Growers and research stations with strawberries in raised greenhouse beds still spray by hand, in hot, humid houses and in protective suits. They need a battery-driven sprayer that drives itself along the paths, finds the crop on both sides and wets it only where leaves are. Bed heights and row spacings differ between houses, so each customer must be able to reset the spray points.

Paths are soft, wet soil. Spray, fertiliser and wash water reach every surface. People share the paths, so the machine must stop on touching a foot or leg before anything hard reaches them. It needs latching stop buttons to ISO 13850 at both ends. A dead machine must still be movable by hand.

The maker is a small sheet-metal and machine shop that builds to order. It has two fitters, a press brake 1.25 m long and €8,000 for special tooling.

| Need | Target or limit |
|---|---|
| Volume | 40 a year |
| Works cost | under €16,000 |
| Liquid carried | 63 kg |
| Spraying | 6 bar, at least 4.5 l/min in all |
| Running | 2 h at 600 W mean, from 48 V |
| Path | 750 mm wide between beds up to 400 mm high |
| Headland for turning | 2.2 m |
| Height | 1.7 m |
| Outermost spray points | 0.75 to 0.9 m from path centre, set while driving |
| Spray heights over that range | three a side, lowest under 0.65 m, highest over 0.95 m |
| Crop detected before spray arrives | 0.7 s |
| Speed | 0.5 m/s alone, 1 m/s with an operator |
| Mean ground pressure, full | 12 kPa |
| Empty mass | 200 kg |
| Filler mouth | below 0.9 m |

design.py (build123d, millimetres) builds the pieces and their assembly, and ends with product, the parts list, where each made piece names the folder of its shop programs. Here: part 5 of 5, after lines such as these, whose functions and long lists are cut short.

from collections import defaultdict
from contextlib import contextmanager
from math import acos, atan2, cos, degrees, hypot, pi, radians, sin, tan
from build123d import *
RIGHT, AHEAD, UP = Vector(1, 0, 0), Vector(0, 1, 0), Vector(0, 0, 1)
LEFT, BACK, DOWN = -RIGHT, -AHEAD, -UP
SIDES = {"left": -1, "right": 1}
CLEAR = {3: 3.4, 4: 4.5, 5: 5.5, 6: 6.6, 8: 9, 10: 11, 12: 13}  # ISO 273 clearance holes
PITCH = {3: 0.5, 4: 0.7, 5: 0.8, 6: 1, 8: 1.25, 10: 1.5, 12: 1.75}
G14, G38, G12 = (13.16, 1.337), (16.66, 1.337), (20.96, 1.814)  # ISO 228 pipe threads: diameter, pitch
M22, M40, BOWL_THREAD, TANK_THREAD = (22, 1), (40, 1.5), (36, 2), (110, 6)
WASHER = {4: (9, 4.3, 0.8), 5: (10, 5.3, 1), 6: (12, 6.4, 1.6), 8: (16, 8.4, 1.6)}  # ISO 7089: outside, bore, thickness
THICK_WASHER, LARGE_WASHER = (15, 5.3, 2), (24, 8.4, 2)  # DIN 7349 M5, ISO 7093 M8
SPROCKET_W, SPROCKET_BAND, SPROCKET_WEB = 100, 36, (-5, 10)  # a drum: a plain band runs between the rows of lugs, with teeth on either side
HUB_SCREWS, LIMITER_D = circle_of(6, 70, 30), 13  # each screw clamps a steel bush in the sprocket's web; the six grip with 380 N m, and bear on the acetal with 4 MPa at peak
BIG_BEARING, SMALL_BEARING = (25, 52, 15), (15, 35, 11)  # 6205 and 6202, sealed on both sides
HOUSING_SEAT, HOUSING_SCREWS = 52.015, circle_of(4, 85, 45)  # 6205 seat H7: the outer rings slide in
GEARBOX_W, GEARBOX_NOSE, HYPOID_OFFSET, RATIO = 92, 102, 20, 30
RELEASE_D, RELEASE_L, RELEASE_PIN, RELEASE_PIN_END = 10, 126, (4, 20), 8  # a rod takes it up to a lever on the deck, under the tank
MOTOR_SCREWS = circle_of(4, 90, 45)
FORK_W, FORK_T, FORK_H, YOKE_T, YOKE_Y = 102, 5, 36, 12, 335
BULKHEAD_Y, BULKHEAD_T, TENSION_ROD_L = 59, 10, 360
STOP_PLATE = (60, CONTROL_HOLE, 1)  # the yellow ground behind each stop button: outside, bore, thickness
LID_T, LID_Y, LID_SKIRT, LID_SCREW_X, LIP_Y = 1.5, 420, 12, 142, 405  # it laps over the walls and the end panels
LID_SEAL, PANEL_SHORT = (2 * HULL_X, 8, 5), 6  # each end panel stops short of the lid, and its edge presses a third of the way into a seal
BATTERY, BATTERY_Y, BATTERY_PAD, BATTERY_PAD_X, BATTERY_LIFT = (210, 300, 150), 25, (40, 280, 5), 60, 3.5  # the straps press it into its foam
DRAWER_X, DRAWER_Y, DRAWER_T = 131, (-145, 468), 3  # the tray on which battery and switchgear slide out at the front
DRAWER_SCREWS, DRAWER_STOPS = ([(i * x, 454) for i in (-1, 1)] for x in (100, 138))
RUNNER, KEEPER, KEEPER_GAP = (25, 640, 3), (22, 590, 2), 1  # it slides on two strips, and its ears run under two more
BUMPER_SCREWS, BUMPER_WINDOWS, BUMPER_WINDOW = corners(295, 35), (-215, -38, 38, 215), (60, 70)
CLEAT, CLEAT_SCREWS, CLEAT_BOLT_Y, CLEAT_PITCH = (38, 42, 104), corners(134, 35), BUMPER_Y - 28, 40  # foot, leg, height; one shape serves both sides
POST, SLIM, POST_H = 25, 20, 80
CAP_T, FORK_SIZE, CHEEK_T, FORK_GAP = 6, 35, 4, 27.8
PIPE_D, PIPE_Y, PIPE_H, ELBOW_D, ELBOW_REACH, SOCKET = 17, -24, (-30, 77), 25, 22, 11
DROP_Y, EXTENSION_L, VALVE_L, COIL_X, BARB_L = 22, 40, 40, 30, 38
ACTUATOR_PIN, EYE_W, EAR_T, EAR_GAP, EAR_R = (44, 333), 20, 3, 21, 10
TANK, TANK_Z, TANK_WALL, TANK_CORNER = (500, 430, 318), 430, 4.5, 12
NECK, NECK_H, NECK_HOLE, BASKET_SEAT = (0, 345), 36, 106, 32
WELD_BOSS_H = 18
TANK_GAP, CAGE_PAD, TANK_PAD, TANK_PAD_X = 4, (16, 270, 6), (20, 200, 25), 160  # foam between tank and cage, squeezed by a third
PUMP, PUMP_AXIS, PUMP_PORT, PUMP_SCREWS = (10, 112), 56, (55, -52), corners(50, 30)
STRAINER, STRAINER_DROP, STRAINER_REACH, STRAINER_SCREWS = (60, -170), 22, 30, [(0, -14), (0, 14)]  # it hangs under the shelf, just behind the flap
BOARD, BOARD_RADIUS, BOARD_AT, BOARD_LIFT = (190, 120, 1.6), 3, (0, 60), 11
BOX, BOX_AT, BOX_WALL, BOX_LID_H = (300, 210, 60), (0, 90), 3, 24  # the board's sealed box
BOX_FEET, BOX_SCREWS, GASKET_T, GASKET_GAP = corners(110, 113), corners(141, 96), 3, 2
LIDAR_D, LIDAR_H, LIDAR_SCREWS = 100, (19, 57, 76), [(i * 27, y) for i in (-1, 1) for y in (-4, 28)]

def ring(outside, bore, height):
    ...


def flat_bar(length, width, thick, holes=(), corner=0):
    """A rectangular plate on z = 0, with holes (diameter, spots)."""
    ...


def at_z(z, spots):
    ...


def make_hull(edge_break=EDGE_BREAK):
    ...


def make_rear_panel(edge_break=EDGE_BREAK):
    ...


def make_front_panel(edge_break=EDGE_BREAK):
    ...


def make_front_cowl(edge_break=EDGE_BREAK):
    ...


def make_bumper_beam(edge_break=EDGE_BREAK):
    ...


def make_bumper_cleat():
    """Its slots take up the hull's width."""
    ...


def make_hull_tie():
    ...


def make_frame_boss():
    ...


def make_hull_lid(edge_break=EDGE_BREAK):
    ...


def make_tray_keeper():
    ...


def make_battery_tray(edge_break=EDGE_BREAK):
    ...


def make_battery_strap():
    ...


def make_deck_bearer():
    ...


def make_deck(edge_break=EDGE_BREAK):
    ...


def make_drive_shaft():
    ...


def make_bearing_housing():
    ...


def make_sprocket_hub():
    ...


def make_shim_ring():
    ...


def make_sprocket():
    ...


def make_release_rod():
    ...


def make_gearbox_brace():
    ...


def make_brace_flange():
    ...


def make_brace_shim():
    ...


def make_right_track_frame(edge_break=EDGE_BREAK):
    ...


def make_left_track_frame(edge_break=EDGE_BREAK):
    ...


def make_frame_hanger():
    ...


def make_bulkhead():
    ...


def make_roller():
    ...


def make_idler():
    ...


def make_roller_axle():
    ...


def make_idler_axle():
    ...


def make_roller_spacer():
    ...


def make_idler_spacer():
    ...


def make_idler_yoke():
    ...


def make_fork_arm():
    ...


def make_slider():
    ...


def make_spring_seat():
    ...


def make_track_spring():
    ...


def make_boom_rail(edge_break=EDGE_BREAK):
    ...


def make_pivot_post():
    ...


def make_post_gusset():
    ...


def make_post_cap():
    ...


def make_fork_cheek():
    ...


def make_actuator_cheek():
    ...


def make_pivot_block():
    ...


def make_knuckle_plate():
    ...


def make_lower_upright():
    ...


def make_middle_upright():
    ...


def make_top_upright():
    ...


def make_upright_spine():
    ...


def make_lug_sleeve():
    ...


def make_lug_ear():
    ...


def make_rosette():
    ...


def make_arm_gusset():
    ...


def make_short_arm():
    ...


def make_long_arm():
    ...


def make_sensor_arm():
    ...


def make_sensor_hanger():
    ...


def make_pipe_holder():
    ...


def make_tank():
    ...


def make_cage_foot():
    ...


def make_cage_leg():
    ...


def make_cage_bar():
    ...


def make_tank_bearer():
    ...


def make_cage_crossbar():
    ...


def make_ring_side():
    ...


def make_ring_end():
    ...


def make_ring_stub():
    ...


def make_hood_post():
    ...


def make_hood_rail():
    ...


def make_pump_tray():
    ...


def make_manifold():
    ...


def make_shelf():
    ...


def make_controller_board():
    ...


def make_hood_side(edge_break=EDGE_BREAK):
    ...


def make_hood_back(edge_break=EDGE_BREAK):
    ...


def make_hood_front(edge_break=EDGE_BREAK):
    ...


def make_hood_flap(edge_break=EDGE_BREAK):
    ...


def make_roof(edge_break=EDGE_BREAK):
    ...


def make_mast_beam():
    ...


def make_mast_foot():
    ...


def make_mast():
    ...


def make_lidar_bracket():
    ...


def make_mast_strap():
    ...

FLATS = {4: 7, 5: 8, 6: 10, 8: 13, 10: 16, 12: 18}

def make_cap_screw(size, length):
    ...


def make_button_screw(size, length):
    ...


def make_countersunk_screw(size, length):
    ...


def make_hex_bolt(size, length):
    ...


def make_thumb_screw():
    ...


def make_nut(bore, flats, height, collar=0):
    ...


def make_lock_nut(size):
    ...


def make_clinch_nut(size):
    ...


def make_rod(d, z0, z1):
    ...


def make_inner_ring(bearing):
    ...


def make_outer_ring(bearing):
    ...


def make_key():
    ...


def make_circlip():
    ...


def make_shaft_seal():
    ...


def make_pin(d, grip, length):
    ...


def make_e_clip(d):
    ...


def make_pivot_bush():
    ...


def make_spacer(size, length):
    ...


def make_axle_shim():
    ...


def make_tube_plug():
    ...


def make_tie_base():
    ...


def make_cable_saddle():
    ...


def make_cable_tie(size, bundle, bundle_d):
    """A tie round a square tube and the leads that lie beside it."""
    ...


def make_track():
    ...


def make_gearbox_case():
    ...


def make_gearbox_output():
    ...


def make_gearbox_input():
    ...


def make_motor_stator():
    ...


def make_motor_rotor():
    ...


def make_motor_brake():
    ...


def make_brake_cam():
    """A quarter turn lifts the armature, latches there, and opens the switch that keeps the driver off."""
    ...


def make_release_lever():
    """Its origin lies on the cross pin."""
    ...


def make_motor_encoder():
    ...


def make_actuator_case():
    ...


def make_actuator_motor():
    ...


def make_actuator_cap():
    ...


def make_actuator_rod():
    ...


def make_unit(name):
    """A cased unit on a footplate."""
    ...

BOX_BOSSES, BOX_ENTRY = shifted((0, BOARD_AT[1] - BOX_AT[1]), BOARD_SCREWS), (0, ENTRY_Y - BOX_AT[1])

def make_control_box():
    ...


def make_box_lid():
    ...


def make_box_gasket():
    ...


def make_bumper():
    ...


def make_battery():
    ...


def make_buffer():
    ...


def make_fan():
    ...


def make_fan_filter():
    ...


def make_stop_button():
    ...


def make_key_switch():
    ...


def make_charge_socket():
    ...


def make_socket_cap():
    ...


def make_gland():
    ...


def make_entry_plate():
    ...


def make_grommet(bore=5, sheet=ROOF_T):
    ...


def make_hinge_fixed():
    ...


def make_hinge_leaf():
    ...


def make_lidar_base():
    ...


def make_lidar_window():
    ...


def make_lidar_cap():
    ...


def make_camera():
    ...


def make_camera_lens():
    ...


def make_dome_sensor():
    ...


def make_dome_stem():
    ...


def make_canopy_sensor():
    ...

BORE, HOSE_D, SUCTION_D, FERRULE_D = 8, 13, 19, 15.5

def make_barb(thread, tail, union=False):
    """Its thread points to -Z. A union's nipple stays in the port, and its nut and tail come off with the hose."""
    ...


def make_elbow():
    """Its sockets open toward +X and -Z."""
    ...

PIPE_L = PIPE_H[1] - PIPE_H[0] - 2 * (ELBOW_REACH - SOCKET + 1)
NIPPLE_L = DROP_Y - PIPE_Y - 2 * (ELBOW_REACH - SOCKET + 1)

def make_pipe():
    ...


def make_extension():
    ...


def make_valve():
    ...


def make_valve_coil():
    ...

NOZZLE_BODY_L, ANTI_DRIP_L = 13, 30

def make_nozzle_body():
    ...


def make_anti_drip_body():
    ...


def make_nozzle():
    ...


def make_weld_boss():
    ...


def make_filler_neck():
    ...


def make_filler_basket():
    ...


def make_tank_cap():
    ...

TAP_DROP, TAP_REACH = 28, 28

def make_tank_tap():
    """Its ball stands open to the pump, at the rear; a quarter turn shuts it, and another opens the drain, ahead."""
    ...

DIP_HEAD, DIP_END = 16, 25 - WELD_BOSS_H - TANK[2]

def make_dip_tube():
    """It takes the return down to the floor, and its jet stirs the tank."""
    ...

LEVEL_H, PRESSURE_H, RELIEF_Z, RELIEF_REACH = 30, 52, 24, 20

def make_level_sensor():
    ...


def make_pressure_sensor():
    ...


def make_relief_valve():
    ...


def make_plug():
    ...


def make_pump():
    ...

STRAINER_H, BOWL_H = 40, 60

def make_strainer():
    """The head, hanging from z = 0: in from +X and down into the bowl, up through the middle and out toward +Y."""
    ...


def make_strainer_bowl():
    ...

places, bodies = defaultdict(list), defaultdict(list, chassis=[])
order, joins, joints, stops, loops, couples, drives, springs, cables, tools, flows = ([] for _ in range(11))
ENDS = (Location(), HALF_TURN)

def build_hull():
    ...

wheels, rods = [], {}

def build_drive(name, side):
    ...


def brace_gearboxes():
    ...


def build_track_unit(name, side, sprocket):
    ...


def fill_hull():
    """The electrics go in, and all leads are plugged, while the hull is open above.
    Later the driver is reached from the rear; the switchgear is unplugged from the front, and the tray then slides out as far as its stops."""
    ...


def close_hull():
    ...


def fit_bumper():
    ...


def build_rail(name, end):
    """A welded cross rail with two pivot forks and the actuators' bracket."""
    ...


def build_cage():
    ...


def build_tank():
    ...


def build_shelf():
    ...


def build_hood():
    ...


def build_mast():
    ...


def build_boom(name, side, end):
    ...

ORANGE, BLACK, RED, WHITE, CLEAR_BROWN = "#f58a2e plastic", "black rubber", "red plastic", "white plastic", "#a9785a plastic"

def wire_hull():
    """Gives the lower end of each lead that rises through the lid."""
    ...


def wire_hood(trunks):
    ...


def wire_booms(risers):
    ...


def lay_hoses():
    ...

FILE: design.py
def build():
    build_hull()
    sprockets = {name: build_drive(name, side) for name, side in SIDES.items()}
    brace_gearboxes()
    for name, side in SIDES.items():
        build_track_unit(name, side, sprockets[name])
    fill_hull()
    close_hull()
    fit_bumper()
    build_rail("rear rail", ENDS[0])
    build_rail("front rail", ENDS[1])
    build_cage()
    build_tank()
    build_shelf()
    build_hood()
    build_mast()
    for kind, end in (("nozzle", -1), ("sensor", 1)):
        for name, side in SIDES.items():
            build_boom(f"{name} {kind}", side, end)
    wire_booms(wire_hood(wire_hull()))
    lay_hoses()


# ================================================================ the list of pieces
BLUE, PALE_BLUE, GREY, SILVER, DARK, STAINLESS = "#1d66cc paint", "#9dbdf5 paint", "#6c7076 paint", "#b4b6b2 paint", "black paint", "stainless steel"
MOTOR = "brushless servo motor 48 V 1000 W 3000 rpm 3.18 N m, 80 frame, with 4 N m spring brake, its latching hand release and switch, and 1024-line safety encoder"
GEARBOX = "hypoid gearbox 30:1, hollow output 25, 130 N m"
ACTUATOR = "linear actuator 24 V 30 W, 750 N, 8 mm/s, stroke 100, self-locking, with end switches and potentiometer, IP65"
LIDAR_UNIT, CAMERA_UNIT = "16-line lidar 12 V 9 W, Ethernet, IP67", "video camera 12 V 4 W with a radio aerial on its housing, IP66"
VALVE = "solenoid valve 24 V 4.8 W, normally closed, G1/4, 10 bar"
BOWL_STRAINER = "angle suction strainer G3/8 with screw-off bowl, 50 mesh"
DOME, CHARGER, BUTT_HINGE = "ultrasonic range sensor 5 V in a dome, IP67", "charging socket 60 V 10 A with sunk female contacts and tethered cap, IP67", "weld-on aluminium friction hinge 40 x 20, 0.3 N m"


def made(name, material, finish, *threads):
    return {"folder": name.lower().replace(" ", "_"), "material": material, "finish": finish, **({"threads": list(threads)} if threads else {})}


def standard(name, finish="zinc steel"):
    return {"bought": name, "finish": finish}


def bought(name, material, finish, grams, *threads, **more):
    return {"bought": name, "material": material, "finish": finish, "grams": grams, **({"threads": list(threads)} if threads else {}), **more}


def thread(is_male, size, mouth, way, length):
    d, pitch = size if isinstance(size, tuple) else (size, PITCH[size])
    return {"male": is_male, "d": d, "pitch": pitch, "from": Vector(mouth), "to": Vector(mouth) + way * length}


def male(size, way=DOWN, length=SOCKET - 1, mouth=(0, 0, 0)):
    return thread(True, size, mouth, way, length)


def female(size, way=DOWN, length=SOCKET, mouth=(0, 0, 0)):
    return thread(False, size, mouth, way, length)


GEARBOX_THREADS = [*(female(8, LEFT * i, 15, (i * GEARBOX_W / 2, y, z)) for i in (-1, 1) for y, z in HOUSING_SCREWS),
                   *(female(6, BACK, 14, (x, GEARBOX_NOSE, HYPOID_OFFSET + z)) for x, z in MOTOR_SCREWS)]
PIECES = {
    "Hull": made("Hull", "mild steel S235", SILVER),
    "Hull tie": made("Hull tie", "mild steel S235", SILVER),
    "Tray keeper": made("Tray keeper", "mild steel S235", SILVER),
    "Frame boss": made("Frame boss", "mild steel S235", SILVER),
    "Rear panel": made("Rear panel", "aluminium 5052-H32", SILVER),
    "Front panel": made("Front panel", "aluminium 5052-H32", SILVER),
    "Front cowl": made("Front cowl", "aluminium 5052-H32", SILVER),
    "Bumper beam": made("Bumper beam", "aluminium 5052-H32", DARK),
    "Bumper cleat": made("Bumper cleat", "aluminium 5052-H32", DARK),
    "Hull lid": made("Hull lid", "aluminium 5052-H32", DARK),
    "Battery tray": made("Battery tray", "aluminium 5052-H32", "aluminium"),
    "Battery strap": made("Battery strap", "stainless steel 304", STAINLESS),
    "Deck bearer": made("Deck bearer", "aluminium 6061-T6", DARK),
    "Deck": made("Deck", "aluminium 5052-H32", BLUE),
    "Drive shaft": made("Drive shaft", "steel C45", "blackened steel"),
    "Bearing housing": made("Bearing housing", "aluminium 6061-T6", "#1c1c1e anodised"),
    "Sprocket hub": made("Sprocket hub", "steel C45", "zinc steel"),
    "Shim ring": made("Shim ring", "stainless steel 303", STAINLESS),
    "Sprocket": made("Sprocket", "acetal (POM)", "black plastic"),
    "Release rod": made("Release rod", "stainless steel 303", STAINLESS),
    "Gearbox brace": made("Gearbox brace", "mild steel S235", DARK),
    "Brace flange": made("Brace flange", "mild steel S235", DARK),
    "Brace shim": made("Brace shim", "stainless steel 304", STAINLESS),
    "Left track frame": made("Left track frame", "mild steel S235", DARK),
    "Right track frame": made("Right track frame", "mild steel S235", DARK),
    "Frame hanger": made("Frame hanger", "mild steel S235", DARK),
    "Bulkhead": made("Bulkhead", "mild steel S235", DARK),
    "Idler yoke": made("Idler yoke", "mild steel S235", DARK, female(12, UP, YOKE_T)),
    "Fork arm": made("Fork arm", "mild steel S235", DARK),
    "Spring seat": made("Spring seat", "aluminium 6061-T6", "aluminium"),
    "Track spring": made("Track spring", "spring steel", "zinc steel"),
    "Slider": made("Slider", "phosphor bronze", "bronze"),
    "Idler": made("Idler", "acetal (POM)", "black plastic"),
    "Idler axle": made("Idler axle", "stainless steel 303", STAINLESS),
    "Idler spacer": made("Idler spacer", "stainless steel 303", STAINLESS),
    "Roller": made("Roller", "acetal (POM)", "black plastic"),
    "Roller axle": made("Roller axle", "stainless steel 303", STAINLESS),
    "Roller spacer": made("Roller spacer", "stainless steel 303", STAINLESS),
    "Boom rail": made("Boom rail", "mild steel S235", GREY),
    "Pivot post": made("Pivot post", "mild steel S235", GREY),
    "Post gusset": made("Post gusset", "mild steel S235", GREY),
    "Post cap": made("Post cap", "mild steel S235", GREY),
    "Fork cheek": made("Fork cheek", "mild steel S235", GREY),
    "Actuator cheek": made("Actuator cheek", "mild steel S235", GREY),
    "Cage foot": made("Cage foot", "mild steel S235", GREY),
    "Cage leg": made("Cage leg", "mild steel S235", GREY),
    "Cage bar": made("Cage bar", "mild steel S235", GREY),
    "Cage crossbar": made("Cage crossbar", "mild steel S235", GREY),
    "Tank bearer": made("Tank bearer", "mild steel S235", GREY),
    "Ring side": made("Ring side", "mild steel S235", GREY),
    "Ring end": made("Ring end", "mild steel S235", GREY),
    "Ring stub": made("Ring stub", "mild steel S235", GREY),
    "Hood post": made("Hood post", "mild steel S235", GREY),
    "Hood rail": made("Hood rail", "mild steel S235", GREY),
    "Tank": made("Tank", "HDPE", "#d2470e plastic"),
    "Pump tray": made("Pump tray", "aluminium 5052-H32", "aluminium"),
    "Manifold": made("Manifold", "acetal (POM)", "black plastic"),
    "Shelf": made("Shelf", "aluminium 5052-H32", "aluminium"),
    "Controller board": made("Controller board", "FR4", "green plastic"),
    "Hood side": made("Hood side", "aluminium 5052-H32", BLUE),
    "Hood back": made("Hood back", "aluminium 5052-H32", BLUE),
    "Hood front": made("Hood front", "aluminium 5052-H32", BLUE),
    "Hood flap": made("Hood flap", "aluminium 5052-H32", BLUE),
    "Roof": made("Roof", "aluminium 5052-H32", BLUE),
    "Mast beam": made("Mast beam", "aluminium 5052-H32", BLUE),
    "Mast foot": made("Mast foot", "aluminium 6061-T6", BLUE),
    "Mast": made("Mast", "aluminium 6061-T6", BLUE),
    "Lidar bracket": made("Lidar bracket", "aluminium 5052-H32", PALE_BLUE),
    "Mast strap": made("Mast strap", "mild steel S235", PALE_BLUE),
    "Pivot block": made("Pivot block", "mild steel S235", GREY),
    "Knuckle plate": made("Knuckle plate", "mild steel S235", GREY),
    "Lower upright": made("Lower upright", "mild steel S235", GREY),
    "Middle upright": made("Middle upright", "mild steel S235", GREY),
    "Top upright": made("Top upright", "mild steel S235", GREY),
    "Upright spine": made("Upright spine", "mild steel S235", GREY),
    "Lug sleeve": made("Lug sleeve", "mild steel S235", GREY),
    "Lug ear": made("Lug ear", "mild steel S235", GREY),
    "Rosette": made("Rosette", "structural steel S355", GREY),
    "Arm gusset": made("Arm gusset", "structural steel S355", GREY),
    "Short arm": made("Short arm", "mild steel S235", GREY),
    "Long arm": made("Long arm", "mild steel S235", GREY),
    "Sensor arm": made("Sensor arm", "mild steel S235", GREY),
    "Sensor hanger": made("Sensor hanger", "aluminium 6061-T6", DARK),
    "Pipe holder": made("Pipe holder", "aluminium 6061-T6", "#8d8f92 paint"),
    "Track": bought("rubber track 140 x 50 x 50 with two rows of drive lugs, steel cords and a glass-fibre rod in each tread bar", "rubber NR", "#262624 rubber", 8200),
    "Gearbox": bought(GEARBOX, "aluminium A380", "aluminium", 2300, *GEARBOX_THREADS),
    "Gearbox output": bought(GEARBOX, "case-hardening steel 16MnCr5", "steel", 1100),
    "Gearbox pinion": bought(GEARBOX, "case-hardening steel 16MnCr5", "steel", 230),
    "Motor stator": bought(MOTOR, "aluminium 6063-T6", DARK, 1900),
    "Motor rotor": bought(MOTOR, "steel C45", "steel", 1100),
    "Motor brake": bought(MOTOR, "mild steel S235", "aluminium", 680),
    "Brake cam": bought(MOTOR, "steel C45", "zinc steel", 45),
    "Release lever": bought("lever handle 65 with bore 10 and cross hole", "PA6-GF30", "black plastic", 13),
    "Motor encoder": bought(MOTOR, "PA6-GF30", "black plastic", 120),
    "Inner ring 6205": standard("BEARING 6205", "steel"),
    "Outer ring 6205": standard("BEARING 6205", "steel"),
    "Inner ring 6202": standard("BEARING 6202", "steel"),
    "Outer ring 6202": standard("BEARING 6202", "steel"),
    "Key 8x7x32": bought("parallel key DIN 6885 A 8 x 7 x 32", "steel C45", "steel", 13),
    "Circlip 52": bought("circlip DIN 472 52 x 2", "spring steel", "blackened steel", 9, flexible=True),
    "Shaft seal": bought("rotary shaft lip seal DIN 3760 38 x 52 x 7", "rubber NBR", BLACK, 13),
    "End washer": bought("large washer DIN 440 M10", "stainless steel 304", STAINLESS, 19),
    "Spring pin": bought("slotted spring pin ISO 8752 4 x 20", "stainless spring steel 301", STAINLESS, 1.3),
    "Compression limiter": bought("knurled zinc-plated steel compression limiter for M8, 13 x 9 x 15", "steel C45", "zinc steel", 8),
    "Axle shim": bought("slotted shim 20 x 8.5 x 0.5", "stainless steel 304", STAINLESS, 1),
    "Tension rod": standard("ROD M12x360"),
    "Battery": bought("lithium battery pack 48 V 30 Ah with protection circuit (BMS), thermistor and fused auxiliary outlet, IP65", "ABS V0", "#2a2f38 plastic", 12000),
    "Battery buffer": bought("screw-on rubber buffer 15 x 15 with M4 insert", "rubber NR", BLACK, 5, female(4, UP, 10)),
    "Motor driver": bought("dual servo driver 48 V 2 x 50 A with brake outputs, safe torque off, safely limited speed and safe direction from both encoders, a jog input and CAN, IP65", "aluminium 6063-T6", DARK, 1200),
    "Contactor": bought("sealed contactor 48 V 100 A, coil 12 V, with mirror contact", "PBT-GF30 V0", "black plastic", 350),
    "Precharger": bought("potted precharge module 48 V for a 12 V contactor", "PBT-GF30 V0", "black plastic", 70),
    "Safety relay": bought("configurable safety relay 12 V with five two-channel inputs, monitored start, contactor feedback and outputs that select the driver's speed limit, IP67", "PBT-GF30 V0", "yellow plastic", 290),
    "Fuse holder": bought("sealed fuse holder with fuse 80 A 58 V", "PBT-GF30 V0", "red plastic", 90),
    "Branch fuse holder": bought("sealed fuse holder with fuse 20 A 58 V", "PBT-GF30 V0", "red plastic", 80),
    "Charge fuse holder": bought("sealed fuse holder with fuse 15 A 58 V and blocking diode", "PBT-GF30 V0", "red plastic", 100),
    "Fuse box": bought("sealed blade fuse box 12 V, four ways and common minus, fuses 7.5 A and 3 x 2 A", "PBT-GF30 V0", "black plastic", 110),
    "Minus bar": bought("covered bus bar 100 A with three studs", "PBT-GF30 V0", "black plastic", 80),
    "Pump converter": bought("potted DC-DC converter 48 V to 24 V 30 A, current-limited", "aluminium A380", "aluminium", 540),
    "Logic converter": bought("potted DC-DC converter 48 V to 12 V 8 A, with remote on/off", "aluminium A380", "aluminium", 160),
    "Computer": bought("fanless computer 12 V 25 W with CAN and Ethernet, IP65", "aluminium 6063-T6", DARK, 1200),
    "Inertial unit": bought("nine-axis inertial unit 5 V, IP67", "aluminium 6061-T6", "#c0281e paint", 80),
    "Radio receiver": bought("safety remote control receiver 5 V with two contacts that follow the handset's enabling switch, fed by the mast aerial, IP65", "ABS", "black plastic", 90),
    "Fan": bought("fan 60 x 60 x 10, 12 V 1.5 W, IP55", "PBT-GF30 V0", "black plastic", 30),
    "Fan filter": bought("fan filter cassette 60 x 60 with mat", "PP", "black plastic", 8),
    "Stop button": bought("latching emergency stop button 22 mm, two contacts, IP65", "PA6 V0", "#b3201c plastic", 40, male(M22, length=14)),
    "Stop plate": bought("self-adhesive yellow plate 60 x 1 for a 22 mm emergency stop button", "PVC", "yellow plastic", 3),
    "Key switch": bought("key switch 22 mm with four positions: sprung back-off (two contacts), off, on and sprung start, IP65", "PA6 V0", "black plastic", 45, male(M22, length=14)),
    "Bumper": bought("safety bumper 650 x 150 x 120 with 105 of give, two-channel switch strips in foam on an aluminium plate, IP65", "PVC", "black plastic", 1800,
                     *(female(6, AHEAD, 12, (x, 0, z)) for x, z in BUMPER_SCREWS + CLEAT_SCREWS)),
    "Charge socket": bought(CHARGER, "zinc", "#3d4650 paint", 45, male(M22, length=14)),
    "Socket cap": bought(CHARGER, "zinc", "chrome", 12),
    "Panel nut M22": bought("panel nut M22 x 1", "brass C360", "nickel", 5, female(M22, UP, 4)),
    "Cable gland M40": bought("split cable gland M40 for one lead of 10 and four of 5, IP66", "PA6", "black plastic", 45, male(M40, length=10)),
    "Gland nut M40": bought("split gland nut M40", "PA6", "black plastic", 7, female(M40, UP, 6)),
    "Entry plate": bought("split cable entry frame with 19 grommets and a gasket, IP65", "PA6", "grey plastic", 70),
    "Control box": bought("enclosure base 300 x 210 x 60 with threaded bosses, IP65", "PC", "grey plastic", 470, *(female(3, DOWN, 8, spot) for spot in at_z(BOARD_LIFT, BOX_BOSSES)),
                          *(female(4, DOWN, 14, spot) for spot in at_z(BOX[2] + GASKET_GAP, BOX_SCREWS))),
    "Box lid": bought("enclosure lid 300 x 210 x 24", "PC", "grey plastic", 320),
    "Box gasket": bought("self-adhesive EPDM foam gasket 300 x 210 x 3", "foam", BLACK, 3),
    "Grommet": bought("slit cable grommet 5 x 20", "rubber EPDM", BLACK, 2),
    "Rod grommet": bought("grommet 10 x 20", "rubber EPDM", BLACK, 2),
    "Hinge": bought(BUTT_HINGE, "aluminium 5052-H32", BLUE, 4),
    "Hinge leaf": bought(BUTT_HINGE, "aluminium 5052-H32", BLUE, 3),
    "Thumb screw": bought("knurled thumb screw DIN 464 M5 x 10", "stainless steel 303", "#1b2a44 paint", 14, male(5)),
    "Lidar base": bought(LIDAR_UNIT, "aluminium 6061-T6", "#e4e6ec paint", 330, *(female(4, UP, 10, spot) for spot in LIDAR_SCREWS)),
    "Lidar window": bought(LIDAR_UNIT, "PC", "#1f4660 plastic", 350),
    "Lidar cap": bought(LIDAR_UNIT, "aluminium 6061-T6", "#b9bcbf paint", 190, female(6, DOWN, 10, UP * LIDAR_H[2])),
    "Camera": bought(CAMERA_UNIT, "ASA", WHITE, 110, male(6, length=8)),
    "Camera lens": bought(CAMERA_UNIT, "PC", "black plastic", 6),
    "Camera aerial": bought(CAMERA_UNIT, "TPU", "black plastic", 2),
    "Dome sensor": bought(DOME, "ASA", WHITE, 28),
    "Dome stem": bought(DOME, "aluminium 6061-T6", DARK, 5, female(5, DOWN, 12)),
    "Canopy sensor": bought("ultrasonic canopy sensor 5 V, IP67", "PBT-GF30", "black plastic", 60, male(8, UP, 12)),
    "Actuator": bought(ACTUATOR, "aluminium 6063-T6", "#c9cbcc paint", 520),
    "Actuator rod": bought(ACTUATOR, "aluminium 6061-T6", "aluminium", 170),
    "Actuator motor": bought(ACTUATOR, "galvanised steel DX51D", "#595c60 paint", 250),
    "Actuator cap": bought(ACTUATOR, "PA6-GF30", "black plastic", 10),
    "Pivot pin": bought("grooved clevis pin 10 x 40", "stainless steel 303", STAINLESS, 27),
    "Actuator pin": bought("grooved clevis pin 8 x 32", "stainless steel 303", STAINLESS, 14),
    "E-clip 8": standard("DIN6799 8"),
    "E-clip 6": standard("DIN6799 6"),
    "Pivot bush": bought("flanged steel-backed PTFE bush 10 x 12 x 12", "steel DC01", "zinc steel", 4),
    "Upright tie": bought("cable tie 3.6 x 200", "PA6", WHITE, 1, flexible=True),
    "Arm tie": bought("cable tie 3.6 x 150", "PA6", WHITE, 1, flexible=True),
    "Hose tie": bought("cable tie 3.6 x 250", "PA6", WHITE, 1, flexible=True),
    "Knuckle tie": bought("cable tie 3.6 x 180", "PA6", WHITE, 1, flexible=True),
    "Tie base": bought("self-adhesive cable tie base 18 x 22", "PA6", WHITE, 1),
    "Tube plug": bought("ribbed plug for square tube 25 x 2", "LDPE", "black plastic", 3),
    "Cage pad": bought("self-adhesive EPDM foam tape 16 x 6, 270 long", "foam", BLACK, 4),
    "Tank pad": bought("self-adhesive EPDM foam strip 20 x 25, 200 long", "foam", BLACK, 14),
    "Battery pad": bought("self-adhesive EPDM foam strip 40 x 5, 280 long", "foam", BLACK, 8),
    "Lid seal": bought("self-adhesive EPDM foam tape 8 x 5, 320 long", "foam", BLACK, 2),
    "Tray runner": bought("self-adhesive nylon slide strip 25 x 3, 640 long", "PA6", WHITE, 55),
    "Cable saddle": bought("self-adhesive cable saddle 21 x 21", "PA6", "black plastic", 2),
    "Pump": bought("diaphragm pump 24 V 150 W, 10 l/min open and 7 l/min at 6 bar, on rubber feet", "PP-GF30", "black plastic", 2200, *(female(G38, LEFT * i, mouth=(i * PUMP_PORT[0], PUMP_PORT[1], PUMP_AXIS)) for i in (-1, 1))),
    "Strainer": bought(BOWL_STRAINER, "PP", "black plastic", 70, male(BOWL_THREAD, length=10, mouth=DOWN * STRAINER_H), *(female(4, DOWN, 10, spot) for spot in STRAINER_SCREWS),
                       *(female(G38, -way, mouth=way * STRAINER_REACH + DOWN * STRAINER_DROP) for way in (RIGHT, AHEAD))),
    "Strainer bowl": bought(BOWL_STRAINER, "PP", "clear", 35, female(BOWL_THREAD, length=12)),
    "Relief valve": bought("adjustable relief valve G1/4, 2 to 6 bar", "brass CW617N", "brass", 170, male(G14), female(G14, RIGHT, mouth=(-RELIEF_REACH, 0, RELIEF_Z))),
    "Pressure sensor": bought("pressure sensor G1/4, 10 bar, 5 V", "stainless steel 304", STAINLESS, 60, male(G14)),
    "Level sensor": bought("level probe G1/2, 300 long, 5 V", "stainless steel 316", STAINLESS, 110, male(G12, length=12)),
    "Manifold plug": bought("plug G1/4", "brass CW617N", "brass", 20, male(G14)),
    "Tank boss": bought("spin-weld boss G1/2", "HDPE", "#d2470e plastic", 12, female(G12, DOWN, 13, UP * WELD_BOSS_H)),
    "Filler neck": bought("spin-weld filler neck 110", "HDPE", "#d2470e plastic", 70, male(TANK_THREAD, length=24, mouth=UP * NECK_H)),
    "Filler basket": bought("filler basket 100 x 80, 18 mesh", "PP", WHITE, 40),
    "Tank cap": bought("vented tank cap 110", "HDPE", "black plastic", 110, female(TANK_THREAD, length=22)),
    "Tank tap": bought("three-way ball valve G1/2 to 2 x G3/8", "PP", "grey plastic", 90, male(G12, UP, 12), *(female(G38, -way, mouth=way * TAP_REACH + DOWN * TAP_DROP) for way in (AHEAD, BACK))),
    "Dip tube": bought("dip tube G1/2 to G1/4, 310 long, with agitator jet", "PP", "grey plastic", 35, male(G12, length=12), female(G14, mouth=UP * DIP_HEAD)),
    "Hose barb G14": bought("hose union G1/4 x 8 with swivel nut and crimp ferrule", "brass CW617N", "brass", 28, male(G14)),
    "Hose barb G38": bought("hose tail G3/8 x 8 with crimp ferrule", "stainless steel 304", STAINLESS, 32, male(G38)),
    "Suction barb": bought("hose union G3/8 x 13 with swivel nut and crimp ferrule", "brass CW617N", "brass", 40, male(G38)),
    "Elbow": bought("pipe elbow G3/8", "stainless steel 304", "#8f9092 paint", 55, *(female(G38, -way, mouth=way * ELBOW_REACH) for way in (RIGHT, DOWN))),
    "Pipe": bought("barrel nipple G3/8 x 83", "stainless steel 304", "#9a9b9d paint", 75, male(G38, UP, SOCKET), male(G38, DOWN, SOCKET, UP * PIPE_L)),
    "Nipple": bought("close nipple G3/8", "stainless steel 304", STAINLESS, 18, male(G38, UP, NIPPLE_L)),
    "Extension": bought("long reducing nipple G3/8 to G1/4", "brass CW617N", "brass", 70, male(G38, UP), male(G14, mouth=DOWN * EXTENSION_L)),
    "Valve": bought(VALVE, "brass CW617N", "brass", 80, female(G14), female(G14, UP, mouth=DOWN * VALVE_L)),
    "Valve coil": bought(VALVE, "PBT-GF30 V0", "black plastic", 90),
    "Nozzle body": bought("nozzle body G1/4", "PP", "black plastic", 5, male(G14, UP), male(G38, length=9, mouth=DOWN * NOZZLE_BODY_L)),
    "Anti-drip body": bought("nozzle body G1/4 with anti-drip diaphragm", "PP", "black plastic", 20, male(G14, UP), male(G38, length=9, mouth=DOWN * ANTI_DRIP_L)),
    "Nozzle": bought("hollow-cone nozzle with cap, 0.6 l/min at 3 bar", "acetal (POM)", "#14805c plastic", 6, female(G38, length=10)),
    "Weld sleeve 5": bought("bare steel spacer 8 x 5.3 x 20", "mild steel S235", GREY, 4),
    "Weld sleeve 6": bought("bare steel spacer 10 x 6.3 x 20", "mild steel S235", GREY, 7),
    "Spacer 5x20": bought("zinc-plated steel spacer 8 x 5.3 x 20", "mild steel S235", "zinc steel", 4),
    "Spacer 6x20": bought("zinc-plated steel spacer 10 x 6.3 x 20", "mild steel S235", "zinc steel", 7),
    "Spacer 6x25": bought("zinc-plated steel spacer 10 x 6.3 x 25", "mild steel S235", "zinc steel", 9),
    "Spacer 6x30": bought("zinc-plated steel spacer 10 x 6.3 x 30", "mild steel S235", "zinc steel", 11),
    "Stud M4x12": standard("STUD M4x12"),
    "Stud M6x16": standard("STUD M6x16"),
    "Clinch nut M4": standard("CLINCH M4"),
    "Clinch nut M5": standard("CLINCH M5"),
    "Clinch nut M6": standard("CLINCH M6"),
    "Lock nut M4": standard("ISO10511 M4"),
    "Lock nut M5": standard("ISO7040 M5"),
    "Lock nut M6": standard("ISO7040 M6"),
    "Lock nut M8": standard("ISO7040 M8"),
    "Nut M12": standard("ISO4032 M12"),
    "Washer M4": standard("ISO7089 M4"),
    "Washer M5": standard("ISO7089 M5"),
    "Washer M6": standard("ISO7089 M6"),
    "Washer M8": standard("ISO7089 M8"),
    "Thick washer M5": bought("thick washer DIN 7349 M5", "steel C45", "zinc steel", 2),
    "Large washer M8": bought("large washer ISO 7093 M8", "mild steel S235", "zinc steel", 6),
    "Nylon washer M5": standard("NYLON M5", WHITE),
    "Button screw M3x8": standard("ISO7380 M3x8"),
    "Button screw M4x10": standard("ISO7380 M4x10"),
    "Button screw M4x20": standard("ISO7380 M4x20"),
    "Button screw M4x25": standard("ISO7380 M4x25"),
    "Button screw M5x10": standard("ISO7380 M5x10"),
    "Button screw M5x12": standard("ISO7380 M5x12"),
    "Button screw M5x20": standard("ISO7380 M5x20"),
    "Button screw M5x30": standard("ISO7380 M5x30"),
    "Button screw M5x40": standard("ISO7380 M5x40"),
    "Button screw M6x12": standard("ISO7380 M6x12"),
    "Button screw M6x35": standard("ISO7380 M6x35"),
    "Button screw M6x40": standard("ISO7380 M6x40"),
    "Button screw M6x45": standard("ISO7380 M6x45"),
    "Button screw M6x50": standard("ISO7380 M6x50"),
    "Button screw M8x20": standard("ISO7380 M8x20"),
    "Button screw M8x25": standard("ISO7380 M8x25"),
    "Cap screw M4x35": standard("ISO4762 M4x35"),
    "Cap screw M5x40": standard("ISO4762 M5x40"),
    "Cap screw M5x45": standard("ISO4762 M5x45"),
    "Cap screw M6x12": standard("ISO4762 M6x12"),
    "Cap screw M6x20": standard("ISO4762 M6x20"),
    "Cap screw M6x55": standard("ISO4762 M6x55"),
    "Cap screw M8x25": standard("ISO4762 M8x25"),
    "Cap screw M10x25": standard("ISO4762 M10x25"),
    "Countersunk screw M6x25": standard("ISO10642 M6x25"),
    "Hex bolt M5x12": standard("ISO4017 M5x12"),
    "Hex bolt M6x12": standard("ISO4017 M6x12"),
    "Hex bolt M6x16": standard("ISO4017 M6x16"),
    "Hex bolt M8x20": standard("ISO4017 M8x20"),
    "Hex bolt M8x25": standard("ISO4017 M8x25"),
}


def copies(piece, shape):
    return [place * shape for place in places[piece]]


if __name__ == "__main__":
    build()
    assembly = Compound(children=[
        *copies("Hull", make_hull()),  # Hull
        *copies("Hull tie", make_hull_tie()),  # Hull tie
        *copies("Tray keeper", make_tray_keeper()),  # Tray keeper
        *copies("Frame boss", make_frame_boss()),  # Frame boss
        *copies("Rear panel", make_rear_panel()),  # Rear panel
        *copies("Front panel", make_front_panel()),  # Front panel
        *copies("Front cowl", make_front_cowl()),  # Front cowl
        *copies("Bumper beam", make_bumper_beam()),  # Bumper beam
        *copies("Bumper cleat", make_bumper_cleat()),  # Bumper cleat
        *copies("Hull lid", make_hull_lid()),  # Hull lid
        *copies("Battery tray", make_battery_tray()),  # Battery tray
        *copies("Battery strap", make_battery_strap()),  # Battery strap
        *copies("Deck bearer", make_deck_bearer()),  # Deck bearer
        *copies("Deck", make_deck()),  # Deck
        *copies("Drive shaft", make_drive_shaft()),  # Drive shaft
        *copies("Bearing housing", make_bearing_housing()),  # Bearing housing
        *copies("Sprocket hub", make_sprocket_hub()),  # Sprocket hub
        *copies("Shim ring", make_shim_ring()),  # Shim ring
        *copies("Sprocket", make_sprocket()),  # Sprocket
        *copies("Release rod", make_release_rod()),  # Release rod
        *copies("Gearbox brace", make_gearbox_brace()),  # Gearbox brace
        *copies("Brace flange", make_brace_flange()),  # Brace flange
        *copies("Brace shim", make_brace_shim()),  # Brace shim

        *copies("Left track frame", make_left_track_frame()),  # Left track frame
        *copies("Right track frame", make_right_track_frame()),  # Right track frame
        *copies("Frame hanger", make_frame_hanger()),  # Frame hanger
        *copies("Bulkhead", make_bulkhead()),  # Bulkhead
        *copies("Idler yoke", make_idler_yoke()),  # Idler yoke
        *copies("Fork arm", make_fork_arm()),  # Fork arm
        *copies("Spring seat", make_spring_seat()),  # Spring seat
        *copies("Track spring", make_track_spring()),  # Track spring
        *copies("Slider", make_slider()),  # Slider
        *copies("Idler", make_idler()),  # Idler
        *copies("Idler axle", make_idler_axle()),  # Idler axle
        *copies("Idler spacer", make_idler_spacer()),  # Idler spacer
        *copies("Roller", make_roller()),  # Roller
        *copies("Roller axle", make_roller_axle()),  # Roller axle
        *copies("Roller spacer", make_roller_spacer()),  # Roller spacer
        *copies("Boom rail", make_boom_rail()),  # Boom rail
        *copies("Pivot post", make_pivot_post()),  # Pivot post
        *copies("Post gusset", make_post_gusset()),  # Post gusset
        *copies("Post cap", make_post_cap()),  # Post cap
        *copies("Fork cheek", make_fork_cheek()),  # Fork cheek
        *copies("Actuator cheek", make_actuator_cheek()),  # Actuator cheek
        *copies("Cage foot", make_cage_foot()),  # Cage foot
        *copies("Cage leg", make_cage_leg()),  # Cage leg
        *copies("Cage bar", make_cage_bar()),  # Cage bar
        *copies("Cage crossbar", make_cage_crossbar()),  # Cage crossbar
        *copies("Tank bearer", make_tank_bearer()),  # Tank bearer
        *copies("Ring side", make_ring_side()),  # Ring side
        *copies("Ring end", make_ring_end()),  # Ring end
        *copies("Ring stub", make_ring_stub()),  # Ring stub
        *copies("Hood post", make_hood_post()),  # Hood post
        *copies("Hood rail", make_hood_rail()),  # Hood rail
        *copies("Tank", make_tank()),  # Tank
        *copies("Pump tray", make_pump_tray()),  # Pump tray
        *copies("Manifold", make_manifold()),  # Manifold
        *copies("Shelf", make_shelf()),  # Shelf
        *copies("Controller board", make_controller_board()),  # Controller board
        *copies("Hood side", make_hood_side()),  # Hood side
        *copies("Hood back", make_hood_back()),  # Hood back
        *copies("Hood front", make_hood_front()),  # Hood front
        *copies("Hood flap", make_hood_flap()),  # Hood flap
        *copies("Roof", make_roof()),  # Roof
        *copies("Mast beam", make_mast_beam()),  # Mast beam
        *copies("Mast foot", make_mast_foot()),  # Mast foot
        *copies("Mast", make_mast()),  # Mast
        *copies("Lidar bracket", make_lidar_bracket()),  # Lidar bracket
        *copies("Mast strap", make_mast_strap()),  # Mast strap
        *copies("Pivot block", make_pivot_block()),  # Pivot block
        *copies("Knuckle plate", make_knuckle_plate()),  # Knuckle plate
        *copies("Lower upright", make_lower_upright()),  # Lower upright
        *copies("Middle upright", make_middle_upright()),  # Middle upright
        *copies("Top upright", make_top_upright()),  # Top upright
        *copies("Upright spine", make_upright_spine()),  # Upright spine
        *copies("Lug sleeve", make_lug_sleeve()),  # Lug sleeve
        *copies("Lug ear", make_lug_ear()),  # Lug ear
        *copies("Rosette", make_rosette()),  # Rosette
        *copies("Arm gusset", make_arm_gusset()),  # Arm gusset
        *copies("Short arm", make_short_arm()),  # Short arm
        *copies("Long arm", make_long_arm()),  # Long arm
        *copies("Sensor arm", make_sensor_arm()),  # Sensor arm
        *copies("Sensor hanger", make_sensor_hanger()),  # Sensor hanger
        *copies("Pipe holder", make_pipe_holder()),  # Pipe holder
        *copies("Track", make_track()),  # Track
        *copies("Gearbox", make_gearbox_case()),  # Gearbox
        *copies("Gearbox output", make_gearbox_output()),  # Gearbox output
        *copies("Gearbox pinion", make_gearbox_input()),  # Gearbox pinion
        *copies("Motor stator", make_motor_stator()),  # Motor stator
        *copies("Motor rotor", make_motor_rotor()),  # Motor rotor
        *copies("Motor brake", make_motor_brake()),  # Motor brake
        *copies("Brake cam", make_brake_cam()),  # Brake cam
        *copies("Release lever", make_release_lever()),  # Release lever
        *copies("Motor encoder", make_motor_encoder()),  # Motor encoder
        *copies("Inner ring 6205", make_inner_ring(BIG_BEARING)),  # Inner ring 6205
        *copies("Outer ring 6205", make_outer_ring(BIG_BEARING)),  # Outer ring 6205
        *copies("Inner ring 6202", make_inner_ring(SMALL_BEARING)),  # Inner ring 6202
        *copies("Outer ring 6202", make_outer_ring(SMALL_BEARING)),  # Outer ring 6202
        *copies("Key 8x7x32", make_key()),  # Key 8x7x32
        *copies("Circlip 52", make_circlip()),  # Circlip 52
        *copies("Shaft seal", make_shaft_seal()),  # Shaft seal
        *copies("End washer", ring(34, CLEAR[10], 3)),  # End washer
        *copies("Spring pin", ring(RELEASE_PIN[0] + 0.06, 2.4, RELEASE_PIN[1])),  # Spring pin
        *copies("Compression limiter", ring(LIMITER_D + 0.06, CLEAR[8], SPROCKET_WEB[1] - SPROCKET_WEB[0])),  # Compression limiter
        *copies("Axle shim", make_axle_shim()),  # Axle shim
        *copies("Tension rod", make_rod(12, -TENSION_ROD_L, 0)),  # Tension rod
        *copies("Battery", make_battery()),  # Battery
        *copies("Battery buffer", make_buffer()),  # Battery buffer
        *copies("Motor driver", make_unit("Motor driver")),  # Motor driver
        *copies("Contactor", make_unit("Contactor")),  # Contactor
        *copies("Precharger", make_unit("Precharger")),  # Precharger
        *copies("Safety relay", make_unit("Safety relay")),  # Safety relay
        *copies("Fuse holder", make_unit("Fuse holder")),  # Fuse holder
        *copies("Branch fuse holder", make_unit("Branch fuse holder")),  # Branch fuse holder
        *copies("Charge fuse holder", make_unit("Charge fuse holder")),  # Charge fuse holder
        *copies("Fuse box", make_unit("Fuse box")),  # Fuse box
        *copies("Minus bar", make_unit("Minus bar")),  # Minus bar
        *copies("Pump converter", make_unit("Pump converter")),  # Pump converter
        *copies("Logic converter", make_unit("Logic converter")),  # Logic converter
        *copies("Computer", make_unit("Computer")),  # Computer
        *copies("Inertial unit", make_unit("Inertial unit")),  # Inertial unit
        *copies("Radio receiver", make_unit("Radio receiver")),  # Radio receiver
        *copies("Fan", make_fan()),  # Fan
        *copies("Fan filter", make_fan_filter()),  # Fan filter
        *copies("Stop button", make_stop_button()),  # Stop button
        *copies("Stop plate", ring(*STOP_PLATE)),  # Stop plate
        *copies("Key switch", make_key_switch()),  # Key switch
        *copies("Bumper", make_bumper()),  # Bumper
        *copies("Charge socket", make_charge_socket()),  # Charge socket
        *copies("Socket cap", make_socket_cap()),  # Socket cap
        *copies("Panel nut M22", make_nut(M22[0], 26, 4)),  # Panel nut M22
        *copies("Cable gland M40", make_gland()),  # Cable gland M40
        *copies("Gland nut M40", make_nut(M40[0], 48, 6)),  # Gland nut M40
        *copies("Entry plate", make_entry_plate()),  # Entry plate
        *copies("Control box", make_control_box()),  # Control box
        *copies("Box lid", make_box_lid()),  # Box lid
        *copies("Box gasket", make_box_gasket()),  # Box gasket
        *copies("Grommet", make_grommet()),  # Grommet
        *copies("Rod grommet", make_grommet(RELEASE_D, LID_T)),  # Rod grommet
        *copies("Hinge", make_hinge_fixed()),  # Hinge
        *copies("Hinge leaf", make_hinge_leaf()),  # Hinge leaf
        *copies("Thumb screw", make_thumb_screw()),  # Thumb screw
        *copies("Lidar base", make_lidar_base()),  # Lidar base
        *copies("Lidar window", make_lidar_window()),  # Lidar window
        *copies("Lidar cap", make_lidar_cap()),  # Lidar cap
        *copies("Camera", make_camera()),  # Camera
        *copies("Camera lens", make_camera_lens()),  # Camera lens
        *copies("Camera aerial", make_rod(5, 0, 26)),  # Camera aerial
        *copies("Dome sensor", make_dome_sensor()),  # Dome sensor
        *copies("Dome stem", make_dome_stem()),  # Dome stem
        *copies("Canopy sensor", make_canopy_sensor()),  # Canopy sensor
        *copies("Actuator", make_actuator_case()),  # Actuator
        *copies("Actuator rod", make_actuator_rod()),  # Actuator rod
        *copies("Actuator motor", make_actuator_motor()),  # Actuator motor
        *copies("Actuator cap", make_actuator_cap()),  # Actuator cap
        *copies("Pivot pin", make_pin(10, FORK_GAP + 2 * CHEEK_T, 40)),  # Pivot pin
        *copies("Actuator pin", make_pin(8, EAR_GAP + 2 * EAR_T, 32)),  # Actuator pin
        *copies("E-clip 8", make_e_clip(10)),  # E-clip 8
        *copies("E-clip 6", make_e_clip(8)),  # E-clip 6
        *copies("Pivot bush", make_pivot_bush()),  # Pivot bush
        *copies("Upright tie", make_cable_tie(POST, (14, 21), 12)),  # Upright tie
        *copies("Arm tie", make_cable_tie(SLIM, (0, 11), 10)),  # Arm tie
        *copies("Hose tie", make_cable_tie(POST, (0, 37), 32)),  # Hose tie
        *copies("Knuckle tie", make_cable_tie(POST, (-5, 25), 18)),  # Knuckle tie
        *copies("Tie base", make_tie_base()),  # Tie base
        *copies("Tube plug", make_tube_plug()),  # Tube plug
        *copies("Cage pad", flat_bar(*CAGE_PAD)),  # Cage pad
        *copies("Tank pad", flat_bar(*TANK_PAD)),  # Tank pad
        *copies("Battery pad", flat_bar(*BATTERY_PAD)),  # Battery pad
        *copies("Lid seal", flat_bar(*LID_SEAL)),  # Lid seal
        *copies("Tray runner", flat_bar(*RUNNER, [(CLEAR[6] + 0.9, [(0, DRAWER_SCREWS[0][1] - DRAWER_Y[0] - RUNNER[1] / 2)])])),  # Tray runner
        *copies("Cable saddle", make_cable_saddle()),  # Cable saddle
        *copies("Pump", make_pump()),  # Pump
        *copies("Strainer", make_strainer()),  # Strainer
        *copies("Strainer bowl", make_strainer_bowl()),  # Strainer bowl
        *copies("Relief valve", make_relief_valve()),  # Relief valve
        *copies("Pressure sensor", make_pressure_sensor()),  # Pressure sensor
        *copies("Level sensor", make_level_sensor()),  # Level sensor
        *copies("Manifold plug", make_plug()),  # Manifold plug
        *copies("Tank boss", make_weld_boss()),  # Tank boss
        *copies("Filler neck", make_filler_neck()),  # Filler neck
        *copies("Filler basket", make_filler_basket()),  # Filler basket
        *copies("Tank cap", make_tank_cap()),  # Tank cap
        *copies("Tank tap", make_tank_tap()),  # Tank tap
        *copies("Dip tube", make_dip_tube()),  # Dip tube
        *copies("Hose barb G14", make_barb(G14, BORE, union=True)),  # Hose barb G14
        *copies("Hose barb G38", make_barb(G38, BORE)),  # Hose barb G38
        *copies("Suction barb", make_barb(G38, 13, union=True)),  # Suction barb
        *copies("Elbow", make_elbow()),  # Elbow
        *copies("Pipe", make_pipe()),  # Pipe
        *copies("Nipple", ring(G38[0], 10, NIPPLE_L)),  # Nipple
        *copies("Extension", make_extension()),  # Extension
        *copies("Valve", make_valve()),  # Valve
        *copies("Valve coil", make_valve_coil()),  # Valve coil
        *copies("Nozzle body", make_nozzle_body()),  # Nozzle body
        *copies("Anti-drip body", make_anti_drip_body()),  # Anti-drip body
        *copies("Nozzle", make_nozzle()),  # Nozzle
        *copies("Weld sleeve 5", make_spacer(5, SLIM)),  # Weld sleeve 5
        *copies("Weld sleeve 6", make_spacer(6, SLIM)),  # Weld sleeve 6
        *copies("Spacer 5x20", make_spacer(5, 20)),  # Spacer 5x20
        *copies("Spacer 6x20", make_spacer(6, 20)),  # Spacer 6x20
        *copies("Spacer 6x25", make_spacer(6, 25)),  # Spacer 6x25
        *copies("Spacer 6x30", make_spacer(6, 30)),  # Spacer 6x30
        *copies("Stud M4x12", make_rod(4, 0, 12)),  # Stud M4x12
        *copies("Stud M6x16", make_rod(6, 0, 16)),  # Stud M6x16
        *copies("Clinch nut M4", make_clinch_nut(4)),  # Clinch nut M4
        *copies("Clinch nut M5", make_clinch_nut(5)),  # Clinch nut M5
        *copies("Clinch nut M6", make_clinch_nut(6)),  # Clinch nut M6
        *copies("Lock nut M4", make_lock_nut(4)),  # Lock nut M4
        *copies("Lock nut M5", make_lock_nut(5)),  # Lock nut M5
        *copies("Lock nut M6", make_lock_nut(6)),  # Lock nut M6
        *copies("Lock nut M8", make_lock_nut(8)),  # Lock nut M8
        *copies("Nut M12", make_nut(12, FLATS[12], 10.8)),  # Nut M12
        *copies("Washer M4", ring(*WASHER[4])),  # Washer M4
        *copies("Washer M5", ring(*WASHER[5])),  # Washer M5
        *copies("Washer M6", ring(*WASHER[6])),  # Washer M6
        *copies("Washer M8", ring(*WASHER[8])),  # Washer M8
        *copies("Thick washer M5", ring(*THICK_WASHER)),  # Thick washer M5
        *copies("Large washer M8", ring(*LARGE_WASHER)),  # Large washer M8
        *copies("Nylon washer M5", ring(*WASHER[5])),  # Nylon washer M5
        *copies("Button screw M3x8", make_button_screw(3, 8)),  # Button screw M3x8
        *copies("Button screw M4x10", make_button_screw(4, 10)),  # Button screw M4x10
        *copies("Button screw M4x20", make_button_screw(4, 20)),  # Button screw M4x20
        *copies("Button screw M4x25", make_button_screw(4, 25)),  # Button screw M4x25
        *copies("Button screw M5x10", make_button_screw(5, 10)),  # Button screw M5x10
        *copies("Button screw M5x12", make_button_screw(5, 12)),  # Button screw M5x12
        *copies("Button screw M5x20", make_button_screw(5, 20)),  # Button screw M5x20
        *copies("Button screw M5x30", make_button_screw(5, 30)),  # Button screw M5x30
        *copies("Button screw M5x40", make_button_screw(5, 40)),  # Button screw M5x40
        *copies("Button screw M6x12", make_button_screw(6, 12)),  # Button screw M6x12
        *copies("Button screw M6x35", make_button_screw(6, 35)),  # Button screw M6x35
        *copies("Button screw M6x40", make_button_screw(6, 40)),  # Button screw M6x40
        *copies("Button screw M6x45", make_button_screw(6, 45)),  # Button screw M6x45
        *copies("Button screw M6x50", make_button_screw(6, 50)),  # Button screw M6x50
        *copies("Button screw M8x20", make_button_screw(8, 20)),  # Button screw M8x20
        *copies("Button screw M8x25", make_button_screw(8, 25)),  # Button screw M8x25
        *copies("Cap screw M4x35", make_cap_screw(4, 35)),  # Cap screw M4x35
        *copies("Cap screw M5x40", make_cap_screw(5, 40)),  # Cap screw M5x40
        *copies("Cap screw M5x45", make_cap_screw(5, 45)),  # Cap screw M5x45
        *copies("Cap screw M6x12", make_cap_screw(6, 12)),  # Cap screw M6x12
        *copies("Cap screw M6x20", make_cap_screw(6, 20)),  # Cap screw M6x20
        *copies("Cap screw M6x55", make_cap_screw(6, 55)),  # Cap screw M6x55
        *copies("Cap screw M8x25", make_cap_screw(8, 25)),  # Cap screw M8x25
        *copies("Cap screw M10x25", make_cap_screw(10, 25)),  # Cap screw M10x25
        *copies("Countersunk screw M6x25", make_countersunk_screw(6, 25)),  # Countersunk screw M6x25
        *copies("Hex bolt M5x12", make_hex_bolt(5, 12)),  # Hex bolt M5x12
        *copies("Hex bolt M6x12", make_hex_bolt(6, 12)),  # Hex bolt M6x12
        *copies("Hex bolt M6x16", make_hex_bolt(6, 16)),  # Hex bolt M6x16
        *copies("Hex bolt M8x20", make_hex_bolt(8, 20)),  # Hex bolt M8x20
        *copies("Hex bolt M8x25", make_hex_bolt(8, 25)),  # Hex bolt M8x25
    ])
    spread = lambda kind, share: {f"{name} {kind} rod": share for name in SIDES}
    product = {
        "name": "Tracked greenhouse spraying robot",
        "yearly": 40,
        "pieces": PIECES,
        "bodies": bodies,
        "joins": joins,
        "joints": joints,
        "stops": stops,
        "loops": loops,
        "couples": couples,
        "springs": springs,
        "drives": drives,
        "tools": [*tools, {"on": "Tank-1", "at": [0, 0, TANK_Z + TANK[2] / 2], "payload_kg": 63}],
        "rolls": {"along": AHEAD, "wheels": wheels},
        # Supply rails
        #   48 V, 50 A, 92 A peak: battery, 80 A fuse, contactor, then the dual servo driver (2 x 21 A, 2 x 42 A peak), and back over the minus bar; 10 mm2 wires.
        #     The precharger fills the driver's capacitors through its resistor before it lets the contactor close.
        #     A branch behind the contactor feeds the 24 V converter through a 20 A fuse. The charging socket reaches the battery through a 15 A fuse and a diode, so its contacts are dead.
        #     Each track motor has three leads from the driver: phases, brake (24 V, 0.5 A, from the driver's brake output, with the hand release's switch) and encoder.
        #   24 V, 13 A of the converter's 30 A: a 2 x 4 mm2 cable, 10 across, which bears the converter's limit, to the controller board's XT60 plug and 15 A fuse.
        #     The board drives the pump (6.3 A), six valves (0.2 A and a 1 A fuse each)
        #     and four actuators (H-bridges, 2 A limit; five-core leads with the potentiometer), and reads pressure, level and four range sensors on its own 5 V.
        #   12 V, 8 A: the battery's fused outlet, the converter, which the key switch turns on, and the fuse box. That feeds each fan, the safety relay and the computer,
        #     which supplies lidar, camera, inertial unit and receiver. A coaxial lead joins the receiver to the aerial.
        #   Either stop button, or the bumper, drops the safety relay. It takes the driver's torque off and opens the contactor, whose mirror contact it watches:
        #     motors, pump, valves and actuators lose power, the brakes close, and the computer stays on. A turn of the key to start restores power.
        #   Speed: the driver watches both encoders, and brakes above the limit that the relay's lead selects. The limit is 0.6 m/s whenever the robot drives itself.
        #     The full 1.17 m/s is for transport, and only while an operator holds the handset's enabling switch, whose contacts in the receiver have a lead to the relay.
        #   Back-off: while the key is held there, the 12 V stays on, the relay passes over the bumper, though not the stop buttons, and the driver jogs at 0.1 m/s, in reverse only.
        #     Without power, each brake is freed by its lever on the deck; the driver won't run until both levers are back.
        #   CAN at 500 kbit/s runs from the board to the computer, and on to the servo driver.
        # Only the battery's and the branch's power wires are single cores: every other lead carries its return, and is drawn as one jacket
        "cables": cables,
        "order": order,
        "carries": [{"on": ["Tank-1"], "newtons": 620}],
        "show": [
            {"move": {**spread("sensor", 25), **spread("nozzle", 25)}, "seconds": 1.5},
            {"move": {"roll": 700}, "seconds": 1.5, "steady": True},
            {"move": {**spread("sensor", -15), **spread("nozzle", -15), "roll": 1000}, "seconds": 1.5},
            {"move": {**spread("sensor", 0), **spread("nozzle", 0), "roll": 0}, "seconds": 1.5},
        ],
        "spec": {"grams": 152000, "volts": 48, "watts": 600, "run_hours": 2, "flows": flows},
    }
